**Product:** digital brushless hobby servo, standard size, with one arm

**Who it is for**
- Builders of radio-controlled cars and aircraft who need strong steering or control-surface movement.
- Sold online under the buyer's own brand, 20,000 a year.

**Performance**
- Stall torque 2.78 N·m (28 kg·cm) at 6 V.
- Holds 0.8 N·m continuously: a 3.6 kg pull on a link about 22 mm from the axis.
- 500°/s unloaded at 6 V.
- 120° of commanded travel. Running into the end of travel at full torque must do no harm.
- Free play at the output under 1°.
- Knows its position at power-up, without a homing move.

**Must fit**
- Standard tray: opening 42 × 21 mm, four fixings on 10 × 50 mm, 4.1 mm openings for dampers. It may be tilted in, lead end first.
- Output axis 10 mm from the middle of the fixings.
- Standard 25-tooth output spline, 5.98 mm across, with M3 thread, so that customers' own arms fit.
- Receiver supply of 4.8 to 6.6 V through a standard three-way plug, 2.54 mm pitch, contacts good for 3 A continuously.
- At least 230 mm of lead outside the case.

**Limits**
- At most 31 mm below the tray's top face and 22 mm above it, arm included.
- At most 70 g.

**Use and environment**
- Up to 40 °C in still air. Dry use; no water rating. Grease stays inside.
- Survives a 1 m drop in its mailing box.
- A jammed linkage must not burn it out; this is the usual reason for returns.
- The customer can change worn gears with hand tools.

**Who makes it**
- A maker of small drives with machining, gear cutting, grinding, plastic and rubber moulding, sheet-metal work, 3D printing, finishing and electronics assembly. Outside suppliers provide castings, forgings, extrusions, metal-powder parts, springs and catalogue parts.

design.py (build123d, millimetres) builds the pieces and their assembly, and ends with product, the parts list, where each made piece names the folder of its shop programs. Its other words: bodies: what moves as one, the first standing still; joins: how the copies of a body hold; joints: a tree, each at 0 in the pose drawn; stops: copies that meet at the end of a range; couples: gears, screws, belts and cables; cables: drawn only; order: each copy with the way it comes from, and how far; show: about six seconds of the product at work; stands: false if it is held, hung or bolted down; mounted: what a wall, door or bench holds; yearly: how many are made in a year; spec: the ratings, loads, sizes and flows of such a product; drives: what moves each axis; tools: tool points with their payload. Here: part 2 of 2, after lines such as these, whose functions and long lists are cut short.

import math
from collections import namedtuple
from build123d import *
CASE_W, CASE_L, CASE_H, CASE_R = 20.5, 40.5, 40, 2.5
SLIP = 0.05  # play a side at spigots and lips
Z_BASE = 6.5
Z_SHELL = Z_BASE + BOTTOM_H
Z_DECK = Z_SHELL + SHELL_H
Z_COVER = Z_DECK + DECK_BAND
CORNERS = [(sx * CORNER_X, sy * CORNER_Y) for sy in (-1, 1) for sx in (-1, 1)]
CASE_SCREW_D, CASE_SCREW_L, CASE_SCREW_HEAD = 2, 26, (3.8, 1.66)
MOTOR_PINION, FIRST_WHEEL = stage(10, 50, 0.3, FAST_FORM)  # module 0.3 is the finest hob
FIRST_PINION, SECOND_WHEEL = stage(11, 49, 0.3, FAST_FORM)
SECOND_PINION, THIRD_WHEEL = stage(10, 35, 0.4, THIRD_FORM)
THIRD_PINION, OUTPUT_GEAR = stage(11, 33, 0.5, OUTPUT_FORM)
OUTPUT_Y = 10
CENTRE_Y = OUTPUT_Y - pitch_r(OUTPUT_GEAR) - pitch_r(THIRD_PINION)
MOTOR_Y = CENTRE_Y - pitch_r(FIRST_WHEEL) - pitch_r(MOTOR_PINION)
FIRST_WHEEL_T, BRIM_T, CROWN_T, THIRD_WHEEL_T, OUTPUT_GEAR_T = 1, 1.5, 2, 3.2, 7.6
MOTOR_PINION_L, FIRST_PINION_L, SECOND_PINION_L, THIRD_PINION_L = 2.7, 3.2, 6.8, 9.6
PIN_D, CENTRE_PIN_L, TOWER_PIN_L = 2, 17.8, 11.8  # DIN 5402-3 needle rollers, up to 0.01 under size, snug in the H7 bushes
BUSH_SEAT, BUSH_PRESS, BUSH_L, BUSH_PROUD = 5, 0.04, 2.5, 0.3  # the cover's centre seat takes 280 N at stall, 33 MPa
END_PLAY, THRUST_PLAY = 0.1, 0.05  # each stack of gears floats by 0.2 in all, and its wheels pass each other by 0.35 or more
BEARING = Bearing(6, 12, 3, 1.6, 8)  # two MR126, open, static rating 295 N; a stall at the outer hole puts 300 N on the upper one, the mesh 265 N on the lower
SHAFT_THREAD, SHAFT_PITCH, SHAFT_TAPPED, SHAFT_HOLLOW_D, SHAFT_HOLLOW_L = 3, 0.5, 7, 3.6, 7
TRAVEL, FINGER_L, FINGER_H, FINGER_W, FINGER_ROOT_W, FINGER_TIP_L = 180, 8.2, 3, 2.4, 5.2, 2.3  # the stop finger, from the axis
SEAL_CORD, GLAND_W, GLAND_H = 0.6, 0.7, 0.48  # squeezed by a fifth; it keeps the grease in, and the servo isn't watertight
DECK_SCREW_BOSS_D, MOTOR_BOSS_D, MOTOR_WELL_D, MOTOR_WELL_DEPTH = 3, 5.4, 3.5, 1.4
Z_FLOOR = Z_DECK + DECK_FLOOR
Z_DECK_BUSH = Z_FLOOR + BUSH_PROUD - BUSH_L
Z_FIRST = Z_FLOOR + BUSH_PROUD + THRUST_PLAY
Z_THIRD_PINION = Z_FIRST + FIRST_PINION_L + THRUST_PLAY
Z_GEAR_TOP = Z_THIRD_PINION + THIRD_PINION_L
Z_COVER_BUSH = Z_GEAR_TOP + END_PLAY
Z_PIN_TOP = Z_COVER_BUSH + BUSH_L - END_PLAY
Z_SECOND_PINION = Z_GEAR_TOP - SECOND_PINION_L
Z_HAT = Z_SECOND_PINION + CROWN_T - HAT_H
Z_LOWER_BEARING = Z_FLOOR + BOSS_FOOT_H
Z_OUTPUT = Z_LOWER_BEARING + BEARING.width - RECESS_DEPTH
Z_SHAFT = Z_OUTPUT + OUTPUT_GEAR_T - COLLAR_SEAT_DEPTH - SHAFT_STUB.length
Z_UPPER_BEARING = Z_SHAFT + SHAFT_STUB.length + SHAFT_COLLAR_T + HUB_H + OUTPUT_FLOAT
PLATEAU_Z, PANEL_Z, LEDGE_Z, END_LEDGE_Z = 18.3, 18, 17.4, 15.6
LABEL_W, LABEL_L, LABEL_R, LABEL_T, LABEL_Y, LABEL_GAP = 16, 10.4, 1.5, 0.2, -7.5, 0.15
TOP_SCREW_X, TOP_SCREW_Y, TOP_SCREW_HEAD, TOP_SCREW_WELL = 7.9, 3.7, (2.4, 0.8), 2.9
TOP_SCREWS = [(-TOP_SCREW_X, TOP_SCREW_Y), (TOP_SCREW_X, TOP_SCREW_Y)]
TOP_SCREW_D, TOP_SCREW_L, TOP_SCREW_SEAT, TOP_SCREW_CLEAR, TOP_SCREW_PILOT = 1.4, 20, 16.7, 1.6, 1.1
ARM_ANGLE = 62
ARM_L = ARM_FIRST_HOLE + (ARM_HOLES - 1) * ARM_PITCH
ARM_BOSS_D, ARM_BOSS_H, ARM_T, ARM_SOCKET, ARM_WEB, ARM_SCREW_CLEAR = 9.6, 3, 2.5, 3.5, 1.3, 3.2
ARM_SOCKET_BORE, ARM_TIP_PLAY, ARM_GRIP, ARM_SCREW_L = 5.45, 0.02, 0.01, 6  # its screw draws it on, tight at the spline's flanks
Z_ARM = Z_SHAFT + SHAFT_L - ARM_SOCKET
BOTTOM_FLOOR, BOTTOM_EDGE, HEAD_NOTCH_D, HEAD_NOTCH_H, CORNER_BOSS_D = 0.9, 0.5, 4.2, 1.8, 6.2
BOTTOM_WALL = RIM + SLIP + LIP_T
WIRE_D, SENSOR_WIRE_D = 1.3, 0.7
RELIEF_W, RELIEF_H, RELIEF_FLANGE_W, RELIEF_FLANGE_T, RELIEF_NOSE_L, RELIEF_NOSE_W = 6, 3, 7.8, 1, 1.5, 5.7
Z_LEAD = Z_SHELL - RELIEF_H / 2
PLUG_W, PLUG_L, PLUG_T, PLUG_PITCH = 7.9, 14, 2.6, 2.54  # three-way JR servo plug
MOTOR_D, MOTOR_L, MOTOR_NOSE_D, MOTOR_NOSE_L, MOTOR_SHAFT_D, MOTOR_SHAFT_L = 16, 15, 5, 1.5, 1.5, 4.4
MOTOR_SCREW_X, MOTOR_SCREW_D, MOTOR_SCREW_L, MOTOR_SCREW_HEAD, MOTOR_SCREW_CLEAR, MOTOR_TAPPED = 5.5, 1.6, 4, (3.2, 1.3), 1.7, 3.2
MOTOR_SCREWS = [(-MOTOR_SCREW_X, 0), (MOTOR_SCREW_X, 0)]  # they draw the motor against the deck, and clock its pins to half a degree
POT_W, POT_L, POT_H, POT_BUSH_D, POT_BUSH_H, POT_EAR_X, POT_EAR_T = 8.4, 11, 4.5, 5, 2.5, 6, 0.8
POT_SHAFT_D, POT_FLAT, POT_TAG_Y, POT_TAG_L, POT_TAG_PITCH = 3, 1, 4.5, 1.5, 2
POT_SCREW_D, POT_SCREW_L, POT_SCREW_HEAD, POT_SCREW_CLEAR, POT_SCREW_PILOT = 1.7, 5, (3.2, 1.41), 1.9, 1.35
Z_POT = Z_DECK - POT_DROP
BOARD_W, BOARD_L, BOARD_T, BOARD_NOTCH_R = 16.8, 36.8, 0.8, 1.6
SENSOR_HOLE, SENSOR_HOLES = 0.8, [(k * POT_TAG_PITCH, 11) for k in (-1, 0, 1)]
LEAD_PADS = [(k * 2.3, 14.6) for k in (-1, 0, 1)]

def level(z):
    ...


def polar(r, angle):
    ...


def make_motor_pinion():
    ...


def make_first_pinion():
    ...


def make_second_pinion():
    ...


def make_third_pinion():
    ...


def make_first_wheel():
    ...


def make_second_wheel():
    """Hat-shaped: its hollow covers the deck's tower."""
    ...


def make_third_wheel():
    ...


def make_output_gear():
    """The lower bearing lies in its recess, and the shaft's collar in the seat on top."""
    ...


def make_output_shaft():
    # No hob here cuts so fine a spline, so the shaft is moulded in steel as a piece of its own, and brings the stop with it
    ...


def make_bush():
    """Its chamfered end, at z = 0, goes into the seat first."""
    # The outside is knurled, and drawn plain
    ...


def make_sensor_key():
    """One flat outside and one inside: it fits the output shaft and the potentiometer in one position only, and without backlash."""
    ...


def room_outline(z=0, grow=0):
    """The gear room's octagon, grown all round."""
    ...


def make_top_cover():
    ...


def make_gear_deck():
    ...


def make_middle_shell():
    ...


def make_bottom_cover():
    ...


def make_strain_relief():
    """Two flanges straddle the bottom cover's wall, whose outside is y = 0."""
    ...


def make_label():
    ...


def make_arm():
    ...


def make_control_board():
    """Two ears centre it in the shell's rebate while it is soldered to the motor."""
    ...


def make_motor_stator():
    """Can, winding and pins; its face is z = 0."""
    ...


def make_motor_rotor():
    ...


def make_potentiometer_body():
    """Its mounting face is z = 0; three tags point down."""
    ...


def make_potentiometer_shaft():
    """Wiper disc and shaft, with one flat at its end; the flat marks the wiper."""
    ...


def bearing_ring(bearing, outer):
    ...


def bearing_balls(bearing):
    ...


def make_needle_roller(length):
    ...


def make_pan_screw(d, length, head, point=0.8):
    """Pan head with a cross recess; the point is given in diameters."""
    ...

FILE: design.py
def make_arm_screw():
    """ISO 7380 M3."""
    with BuildPart() as screw:
        with BuildSketch(Plane.XZ):
            with BuildLine():
                Polyline((1.15, 1.65), (0, 1.65), (0, -ARM_SCREW_L), (1.15, -ARM_SCREW_L), (SHAFT_THREAD / 2, 0.35 - ARM_SCREW_L), (SHAFT_THREAD / 2, 0), (2.85, 0), (2.85, 0.3))
                RadiusArc((2.85, 0.3), (1.15, 1.65), -3.2)
            make_face()
        revolve(axis=Axis.Z)
        with BuildSketch(level(1.65)):
            RegularPolygon(1, 6, major_radius=False)
        extrude(amount=-1.1, mode=Mode.SUBTRACT)
    return screw.part


def make_seal_ring():
    """The O-ring as it lies, stretched round the deck's floor."""
    with BuildPart() as ring:
        path = room_outline(grow=SEAL_CORD / 2 - SLIP).wire()
        with BuildSketch(Plane(path @ 0, z_dir=path % 0)):
            Circle(SEAL_CORD / 2)
        sweep(path=path)
    return ring.part


def make_plug():
    """The wires enter at y = 0; two bevelled edges key it."""
    with BuildPart() as plug:
        with BuildSketch(Plane.XZ) as face:
            Rectangle(PLUG_W, PLUG_T, align=(Align.CENTER, Align.MIN))
            chamfer(face.vertices().group_by(Axis.Y)[-1], 0.6)
        extrude(amount=PLUG_L)
        with Locations(*[(k * PLUG_PITCH, 0, PLUG_T / 2) for k in (-1, 0, 1)]):
            Box(1.7, 3, 1.7, mode=Mode.SUBTRACT)
            with Locations((0, -PLUG_L)):
                Box(1, PLUG_L, 1, mode=Mode.SUBTRACT)
            with Locations((0, -0.6 * PLUG_L, PLUG_T / 2)):
                Box(1.5, 3, 0.8, mode=Mode.SUBTRACT)
    return plug.part


# ---------------------------------------------------------------- pose
def in_mesh(wheel, angle, pinion, toward):
    """The angle of a pinion that stands in direction toward from a wheel at angle."""
    return toward + 180 + 180 / pinion.teeth + (toward - angle) * wheel.teeth / pinion.teeth


OUTPUT_AT = 90 + ARM_ANGLE
THIRD_AT = in_mesh(OUTPUT_GEAR, OUTPUT_AT, THIRD_PINION, -90)
SECOND_AT = in_mesh(THIRD_WHEEL, THIRD_AT, SECOND_PINION, -90)
FIRST_AT = in_mesh(SECOND_WHEEL, SECOND_AT, FIRST_PINION, 90)
ROTOR_AT = in_mesh(FIRST_WHEEL, FIRST_AT, MOTOR_PINION, -90)
RANGE = [-TRAVEL / 2 - ARM_ANGLE, TRAVEL / 2 - ARM_ANGLE]
Z_ARM_SEAT = Z_ARM + ARM_SOCKET + ARM_WEB

COIL_R, COIL_PITCH, COIL_ENDS, COIL_HALF_TURNS, LEAD_FAN = 9.3, 1.45, (-11, 5), 6, 6
Y_EXIT = CASE_L / 2 + RELIEF_FLANGE_T + RELIEF_NOSE_L
Z_COIL = WIRE_D / 2
LEAD_BEND = (Z_LEAD - Z_COIL) / 2
PLUG_AT = Location((0, COIL_ENDS[1] - LEAD_FAN, 0))


def on(y, z, angle=0):
    return Location((0, y, z), (0, 0, angle))


FLIP = Rotation(180, 0, 0)

if __name__ == "__main__":
    bush = make_bush()
    case_screw = make_pan_screw(CASE_SCREW_D, CASE_SCREW_L, CASE_SCREW_HEAD)
    top_screw = make_pan_screw(TOP_SCREW_D, TOP_SCREW_L, TOP_SCREW_HEAD, 0.1)
    pot_screw = make_pan_screw(POT_SCREW_D, POT_SCREW_L, POT_SCREW_HEAD)
    motor_screw = make_pan_screw(MOTOR_SCREW_D, MOTOR_SCREW_L, MOTOR_SCREW_HEAD, 0.12)
    assembly = Compound(children=[
        on(0, Z_SHELL) * make_middle_shell(),  # Middle shell-1
        on(0, Z_BASE) * make_bottom_cover(),  # Bottom cover-1
        on(0, Z_DECK) * make_gear_deck(),  # Gear deck-1
        on(0, Z_COVER) * make_top_cover(),  # Top cover-1
        on(LABEL_Y, Z_COVER + PLATEAU_Z - LABEL_T) * make_label(),  # Label-1
        on(0, Z_COVER + GLAND_H / 2) * make_seal_ring(),  # Seal ring-1
        on(0, Z_SHELL) * make_control_board(),  # Control board-1
        on(CASE_L / 2, Z_LEAD) * make_strain_relief(),  # Strain relief-1
        PLUG_AT * make_plug(),  # Plug-1
        on(MOTOR_Y, Z_DECK) * make_motor_stator(),  # Motor stator-1
        on(MOTOR_Y, Z_DECK) * make_motor_rotor(),  # Motor rotor-1
        on(MOTOR_Y, Z_DECK + MOTOR_SHAFT_L - MOTOR_PINION_L, ROTOR_AT) * make_motor_pinion(),  # Motor pinion-1
        on(CENTRE_Y, Z_FIRST, FIRST_AT) * make_first_wheel(),  # First wheel-1
        on(CENTRE_Y, Z_FIRST, FIRST_AT) * make_first_pinion(),  # First pinion-1
        on(MOTOR_Y, Z_HAT, SECOND_AT) * make_second_wheel(),  # Second wheel-1
        on(MOTOR_Y, Z_SECOND_PINION, SECOND_AT) * make_second_pinion(),  # Second pinion-1
        on(CENTRE_Y, Z_GEAR_TOP - THIRD_WHEEL_T, THIRD_AT) * make_third_wheel(),  # Third wheel-1
        on(CENTRE_Y, Z_GEAR_TOP, THIRD_AT) * FLIP * make_third_pinion(),  # Third pinion-1
        on(OUTPUT_Y, Z_OUTPUT, OUTPUT_AT) * make_output_gear(),  # Output gear-1
        on(OUTPUT_Y, Z_SHAFT, OUTPUT_AT) * make_output_shaft(),  # Output shaft-1
        on(OUTPUT_Y, Z_SHAFT, OUTPUT_AT) * make_sensor_key(),  # Sensor key-1
        on(OUTPUT_Y, Z_ARM, OUTPUT_AT) * make_arm(),  # Arm-1
        on(OUTPUT_Y, Z_ARM_SEAT) * make_arm_screw(),  # Arm screw-1
        on(CENTRE_Y, Z_PIN_TOP - CENTRE_PIN_L) * make_needle_roller(CENTRE_PIN_L),  # Centre pin-1
        on(MOTOR_Y, Z_PIN_TOP - TOWER_PIN_L) * make_needle_roller(TOWER_PIN_L),  # Tower pin-1
        on(CENTRE_Y, Z_DECK_BUSH) * bush,  # Bush-1
        *[on(y, Z_COVER_BUSH + BUSH_L) * FLIP * bush for y in (CENTRE_Y, MOTOR_Y)],  # Bush
        on(OUTPUT_Y, Z_UPPER_BEARING) * bearing_ring(BEARING, True),  # Upper bearing outer ring-1
        on(OUTPUT_Y, Z_UPPER_BEARING) * bearing_balls(BEARING),  # Upper bearing balls-1
        on(OUTPUT_Y, Z_UPPER_BEARING) * bearing_ring(BEARING, False),  # Upper bearing inner ring-1
        on(OUTPUT_Y, Z_LOWER_BEARING) * bearing_ring(BEARING, True),  # Lower bearing outer ring-1
        on(OUTPUT_Y, Z_LOWER_BEARING) * bearing_balls(BEARING),  # Lower bearing balls-1
        on(OUTPUT_Y, Z_LOWER_BEARING) * bearing_ring(BEARING, False),  # Lower bearing inner ring-1
        on(OUTPUT_Y, Z_POT) * make_potentiometer_body(),  # Potentiometer body-1
        on(OUTPUT_Y, Z_POT, OUTPUT_AT) * make_potentiometer_shaft(),  # Potentiometer shaft-1
        *[Location((side * POT_EAR_X, OUTPUT_Y, Z_POT - POT_EAR_T)) * FLIP * pot_screw for side in (-1, 1)],  # Sensor screw
        *[Location((x, MOTOR_Y + y, Z_FLOOR - MOTOR_WELL_DEPTH)) * motor_screw for x, y in MOTOR_SCREWS],  # Motor screw
        *[Location((x, y, Z_BASE + HEAD_NOTCH_H)) * FLIP * case_screw for x, y in CORNERS],  # Case screw
        *[Location((x, y, Z_COVER + TOP_SCREW_SEAT), (0, 0, turn)) * top_screw for (x, y), turn in zip(TOP_SCREWS, (0, 45))],  # Top screw
    ])


def lead_wire(k, colour):
    """One wire of the lead, k = -1, 0 or 1 across it: from its pad through the relief and round the coil to the plug."""
    side, on_edge, half_twist = k * WIRE_D, Z_COIL + (1 - k) * WIRE_D, k * WIRE_D * math.sqrt(0.5)
    pad_x, pad_y = LEAD_PADS[k + 1]
    out, back, down = [0, 1, 0], [0, -1, 0], [0, 0, -1]
    way = [([pad_x, pad_y - 1.5, Z_SHELL - WIRE_D / 2], out),
           ([side, CASE_L / 2 - BOTTOM_WALL - RELIEF_FLANGE_T - END_PLAY, Z_LEAD], out),
           ([side, Y_EXIT, Z_LEAD], out),
           ([side, Y_EXIT + LEAD_BEND, Z_LEAD - LEAD_BEND], down),
           ([side, Y_EXIT, Z_COIL], back),
           ([COIL_R / 2 + half_twist, (Y_EXIT + COIL_ENDS[1]) / 2, Z_COIL + WIRE_D - half_twist], [1, -1, 0]),
           ([COIL_R, COIL_ENDS[1], on_edge], back)]
    sides = [(-1) ** n * (COIL_R - n // 2 * COIL_PITCH) for n in range(COIL_HALF_TURNS)] + [COIL_PITCH]
    for n, (start, end) in enumerate(zip(sides, sides[1:])):
        y, sense = COIL_ENDS[n % 2], (-1) ** n
        way += [([start, y, on_edge], [0, -sense, 0]),
                ([(start + end) / 2, y - (start - end) / 2, on_edge], [-sense, 0, 0]),
                ([end, y, on_edge], [0, sense, 0])]
    way.append((list((PLUG_AT * Pos(k * PLUG_PITCH, -1.5, PLUG_T / 2)).position), back))
    return {"d": WIRE_D, "finish": colour, "through": [["case", at, heading] for at, heading in way]}


def sensor_wire(k, colour):
    """It comes on its tag, is drawn through the board as that goes in, and is soldered from below with the motor's pins."""
    x, y = SENSOR_HOLES[k + 1]
    way = [(y, Z_SHELL + BOARD_T), (OUTPUT_Y + POT_TAG_Y, Z_POT - POT_H - POT_TAG_L)]
    return {"d": SENSOR_WIRE_D, "finish": colour, "through": [["case", [x, y, z], [0, 0, 1]] for y, z in way]}


def hinge(name, body, y, z):
    return {"name": name, "type": "hinge", "on": "case", "moves": body, "at": [0, y, z], "axis": [0, 0, 1]}


def mesh(follows, drive, pinion, wheel, between):
    return {"follows": follows, "drive": drive, "ratio": -wheel.teeth / pinion.teeth, "between": between}


def put(copies, way, travel):
    return {"put": copies, "from": [0, 0, way], "travel": travel}


NYLON = {"material": "PA6-GF30", "finish": "#232326 plastic"}
WHEEL = {"material": "aluminium 7075-T6", "finish": "grey hard anodised aluminium"}
STEEL = {"material": "alloy steel 42CrMo4", "finish": "blackened steel"}
MOTOR = {"bought": "brushless DC motor 16 x 15 with Hall sensors, 6 V, 1.75 A continuous, 20500 rpm, 2.72 mN m per A, 0.47 ohm", "material": "steel"}
POT = {"bought": "servo potentiometer 5k linear, 220 degrees, 3 mm D shaft, on three leads"}
MR126 = {"bought": "ball bearing MR126, 6 x 12 x 3, open", "material": "bearing steel", "finish": "ground steel"}
PIN = {"material": "bearing steel", "finish": "ground steel"}
UPPER = ["Upper bearing outer ring-1", "Upper bearing balls-1", "Upper bearing inner ring-1"]
LOWER = ["Lower bearing outer ring-1", "Lower bearing balls-1", "Lower bearing inner ring-1"]
TOOL_X, TOOL_Y = polar(ARM_L, math.radians(OUTPUT_AT))
# N m at 6 V. Stall takes 6.1 A and 16.5 mN m if each stage passes 92 %, and 7 A and 19 mN m at 89 %; the current limit is set to it at the final test
STALL, SUSTAINED = 2.78, 0.8

product = {
    "name": "Digital brushless servo, standard size, 28 kg cm",
    "yearly": 20000,
    "pieces": {
        "Top cover": {"folder": "top_cover", **NYLON},
        "Gear deck": {"folder": "gear_deck", **NYLON},
        "Bottom cover": {"folder": "bottom_cover", **NYLON},
        "Arm": {"folder": "arm", "material": "PA6-GF30", "finish": "#2c2b2e plastic"},
        "Middle shell": {"folder": "middle_shell", "material": "aluminium 6063-T6", "finish": "black anodised aluminium"},
        "Label": {"folder": "label", "material": "PET", "finish": "#ee3a34 plastic"},
        "Strain relief": {"folder": "strain_relief", "material": "rubber NBR", "finish": "black rubber"},
        "Control board": {"folder": "control_board", "material": "FR4", "finish": "green plastic"},
        "Motor pinion": {"folder": "motor_pinion", "material": "brass C360", "finish": "brass"},
        "First wheel": {"folder": "first_wheel", **WHEEL},
        "Second wheel": {"folder": "second_wheel", **WHEEL},
        "Third wheel": {"folder": "third_wheel", **WHEEL},
        "Output gear": {"folder": "output_gear", **WHEEL},
        "First pinion": {"folder": "first_pinion", **STEEL},
        "Second pinion": {"folder": "second_pinion", **STEEL},
        "Third pinion": {"folder": "third_pinion", **STEEL},
        "Output shaft": {"folder": "output_shaft", **STEEL},
        "Sensor key": {"folder": "sensor_key", "material": "PA6", "finish": "white plastic"},
        "Bush": {"folder": "bush", "material": "brass C360", "finish": "brass"},
        "Centre pin": {"bought": "needle roller DIN 5402-3, 2 x 17.8, hardened and ground", **PIN, "grams": 0.44},
        "Tower pin": {"bought": "needle roller DIN 5402-3, 2 x 11.8, hardened and ground", **PIN, "grams": 0.29},
        "Motor stator": {**MOTOR, "finish": "zinc steel", "grams": 13.2,
                         "threads": [{"male": False, "d": MOTOR_SCREW_D, "pitch": 0.35, "from": [x, y, 0], "to": [x, y, -MOTOR_TAPPED]} for x, y in MOTOR_SCREWS]},
        "Motor rotor": {**MOTOR, "finish": "steel", "grams": 3.9},
        "Potentiometer body": {**POT, "material": "PBT", "finish": "black plastic", "grams": 1},
        "Potentiometer shaft": {**POT, "material": "acetal", "finish": "dark grey plastic", "grams": 0.2},
        **{f"{place} bearing {part}": {**MR126, "grams": grams}
           for place in ("Upper", "Lower") for part, grams in (("outer ring", 0.65), ("balls", 0.17), ("inner ring", 0.42))},
        "Seal ring": {"bought": "O-ring 30 x 0.6, NBR 70", "material": "rubber NBR", "finish": "black rubber", "grams": 0.04},
        "Plug": {"bought": "JR servo plug, 3-way, 2.54 pitch, on a 265 mm 22 AWG lead", "material": "PBT", "finish": "black plastic", "grams": 0.5},
        "Case screw": {"bought": "TAPPING 2x26", "finish": "blackened steel"},
        "Sensor screw": {"bought": "TAPPING 1.7x5"},
        "Motor screw": {"bought": "ISO7045 M1.6x4"},
        "Arm screw": {"bought": "ISO7380 M3x6", "finish": "blackened steel"},  # with a nylon locking patch
        "Top screw": {"bought": "thread-forming screw 1.4 x 20, small pan head, cross recess PH00", "material": "steel", "finish": "blackened steel", "grams": 0.26,
                      "threads": [{"male": True, "d": TOP_SCREW_D, "pitch": -0.45, "from": [0, 0, 0], "to": [0, 0, -TOP_SCREW_L]}]},
    },
    "bodies": {
        "case": ["Middle shell-1"],
        "output": ["Output gear-1", "Output shaft-1", "Sensor key-1", "Arm-1", "Arm screw-1", "Potentiometer shaft-1",
                   "Upper bearing inner ring-1", "Lower bearing outer ring-1", "Lower bearing balls-1"],
        "third gear": ["Third pinion-1", "Third wheel-1"],
        "second gear": ["Second pinion-1", "Second wheel-1"],
        "first gear": ["First pinion-1", "First wheel-1"],
        "rotor": ["Motor rotor-1", "Motor pinion-1"],
    },
    "joins": [
        ["Motor pinion-1", "Motor rotor-1", "press"],
        ["First pinion-1", "First wheel-1", "press"],
        ["Second pinion-1", "Second wheel-1", "press"],
        ["Third pinion-1", "Third wheel-1", "press"],
        ["Output shaft-1", "Output gear-1", "press"],
        ["Sensor key-1", "Output shaft-1", "press"],  # it is a push fit on the potentiometer's flat too
        ["Arm-1", "Output shaft-1", "press"],
        ["Tower pin-1", "Gear deck-1", "press"],
        ["Lower bearing outer ring-1", "Output gear-1", "press"],
        ["Upper bearing outer ring-1", "Top cover-1", "press"],
        ["Bush-1", "Gear deck-1", "press"],
        ["Bush-2", "Top cover-1", "press"],
        ["Bush-3", "Top cover-1", "press"],
        ["Motor stator-1", "Middle shell-1", "glue"],
        ["Motor stator-1", "Control board-1", "solder"],
        ["Label-1", "Top cover-1", "glue"],
    ],
    "joints": [
        {**hinge("output", "output", OUTPUT_Y, Z_UPPER_BEARING), "range": RANGE},  # 180 between the stops, of which the controller uses the middle 120
        hinge("third gear", "third gear", CENTRE_Y, Z_THIRD_PINION),
        hinge("second gear", "second gear", MOTOR_Y, Z_SECOND_PINION),
        hinge("first gear", "first gear", CENTRE_Y, Z_FIRST),
        hinge("rotor", "rotor", MOTOR_Y, Z_DECK),
    ],
    "stops": [{"joint": "output", "at": end, "between": ["Output shaft-1", "Top cover-1"]} for end in RANGE],
    "couples": [
        mesh("third gear", "output", THIRD_PINION, OUTPUT_GEAR, ["Third pinion-1", "Output gear-1"]),
        mesh("second gear", "third gear", SECOND_PINION, THIRD_WHEEL, ["Second pinion-1", "Third wheel-1"]),
        mesh("first gear", "second gear", FIRST_PINION, SECOND_WHEEL, ["First pinion-1", "Second wheel-1"]),
        mesh("rotor", "first gear", MOTOR_PINION, FIRST_WHEEL, ["Motor pinion-1", "First wheel-1"]),
    ],
    "drives": [{"joint": "output", "by": ["Motor stator-1", "Motor rotor-1"], "rated": SUSTAINED, "peak": STALL, "speed": 500, "brake": False}],
    "tools": [{"on": "Arm-1", "at": [TOOL_X, OUTPUT_Y + TOOL_Y, Z_ARM + ARM_BOSS_H + ARM_T / 2], "payload_kg": 3.6}],
    # Supply: 4.8 to 6.6 V from the receiver, 7 A at most, by the red wire to the board's supply plane, and back through shunt R15 and the brown wire.
    # Logic: 3.3 V, 20 mA, from regulator U2 for controller U1, the Hall sensors and the potentiometer.
    # Command: 900 to 2100 us pulses on the orange wire, through R1 to U1.
    # Motor: three half bridges (Q1 to Q6) on its phase pins, soldered into the board at M1; its five Hall pins likewise at J2.
    # Current: U1 reads the shunt in every PWM period. Its firmware holds the peak at the stall current and, moving or not, cuts back to
    # 1.75 A once the square of the current has summed to 2 s of stall, so the 3 A contacts of the standard plug see more for seconds only.
    # Heat: the sustained torque takes 1.75 A, and 2 W with a hot winding; shell and covers shed 0.054 W/K in still air, so they run 37 K
    # over it. The bridge shuts when the chip's own sensor reads 80 C. The fuse is the supply's.
    # Sensor: three wires from RV1's holes to the potentiometer's tags. No brake or stop button: cutting the supply removes the torque.
    "cables": [lead_wire(-1, "#5a3420 plastic"), lead_wire(0, "#d0241c plastic"), lead_wire(1, "#f08a1c plastic"),
               sensor_wire(-1, "black plastic"), sensor_wire(0, "white plastic"), sensor_wire(1, "#d0241c plastic")],
    "order": [
        {"put": ["Middle shell-1"]},
        {"group": "motor", "steps": [{"put": ["Motor stator-1", "Motor rotor-1"]}, put(["Motor pinion-1"], 1, 6)]},
        {"group": "first gear", "steps": [{"put": ["First wheel-1"]}, put(["First pinion-1"], 1, 4)]},
        {"group": "deck", "steps": [
            {"put": ["Gear deck-1"]},
            put(["Bush-1", "Tower pin-1"], 1, 10),
            put(["Potentiometer body-1", "Potentiometer shaft-1"], -1, 14),
            put(["Sensor screw-1", "Sensor screw-2"], -1, 20),
            {"put": ["@first gear"], "from": [1, 0, 0], "travel": 20},
            put(["Centre pin-1"], 1, 20),
            put(["@motor"], -1, 14),
            put(["Motor screw-1", "Motor screw-2"], 1, 22)]},
        put(["@deck"], 1, 40),
        put(["Control board-1"], -1, 12),
        {"group": "bottom", "steps": [{"put": ["Bottom cover-1"]}, put(["Strain relief-1"], 1, 6)]},
        put(["@bottom"], -1, 25),
        {"group": "second gear", "steps": [{"put": ["Second wheel-1"]}, put(["Second pinion-1"], 1, 5)]},
        put(["@second gear"], 1, 70),
        {"group": "output", "steps": [
            {"put": ["Output gear-1"]},
            put(["Output shaft-1"], 1, 12),
            put(["Sensor key-1"], -1, 7),
            put(LOWER, -1, 10)]},
        put(["@output"], 1, 75),  # at mid travel, with the potentiometer's flat set toward the output end
        {"group": "third gear", "steps": [{"put": ["Third pinion-1"]}, put(["Third wheel-1"], 1, 5)]},
        put(["@third gear"], 1, 85),
        put(["Seal ring-1"], 1, 110),
        {"group": "cover", "steps": [{"put": ["Top cover-1"]}, put(["Bush-2", "Bush-3"], -1, 16), put(UPPER, -1, 18)]},
        put(["@cover"], 1, 125),
        put([f"Case screw-{k}" for k in (1, 2, 3, 4)], -1, 55),
        put(["Top screw-1", "Top screw-2"], 1, 145),
        put(["Label-1"], 1, 135),
        put(["Arm-1"], 1, 150),
        put(["Arm screw-1"], 1, 162),
        put(["Plug-1"], -1, 40),  # it comes on the lead, which is threaded through the relief and soldered before the bottom cover goes on
    ],
    "show": [
        {"move": {"output": -ARM_ANGLE}, "seconds": 1},
        {"move": {"output": -ARM_ANGLE - 60}, "seconds": 1},
        {"move": {"output": -ARM_ANGLE + 60}, "seconds": 1.4},
        {"move": {"output": -ARM_ANGLE - 60}, "seconds": 1.2},
        {"move": {"output": 0}, "seconds": 1.4},
    ],
    "stands": False,
    "mounted": ["Top cover-1"],
    "spec": {"grams": 60, "volts": 6, "mates": [["Output shaft-1", "M3"]], "loads": [{"joint": "output", "newton_metres": STALL}]},
}
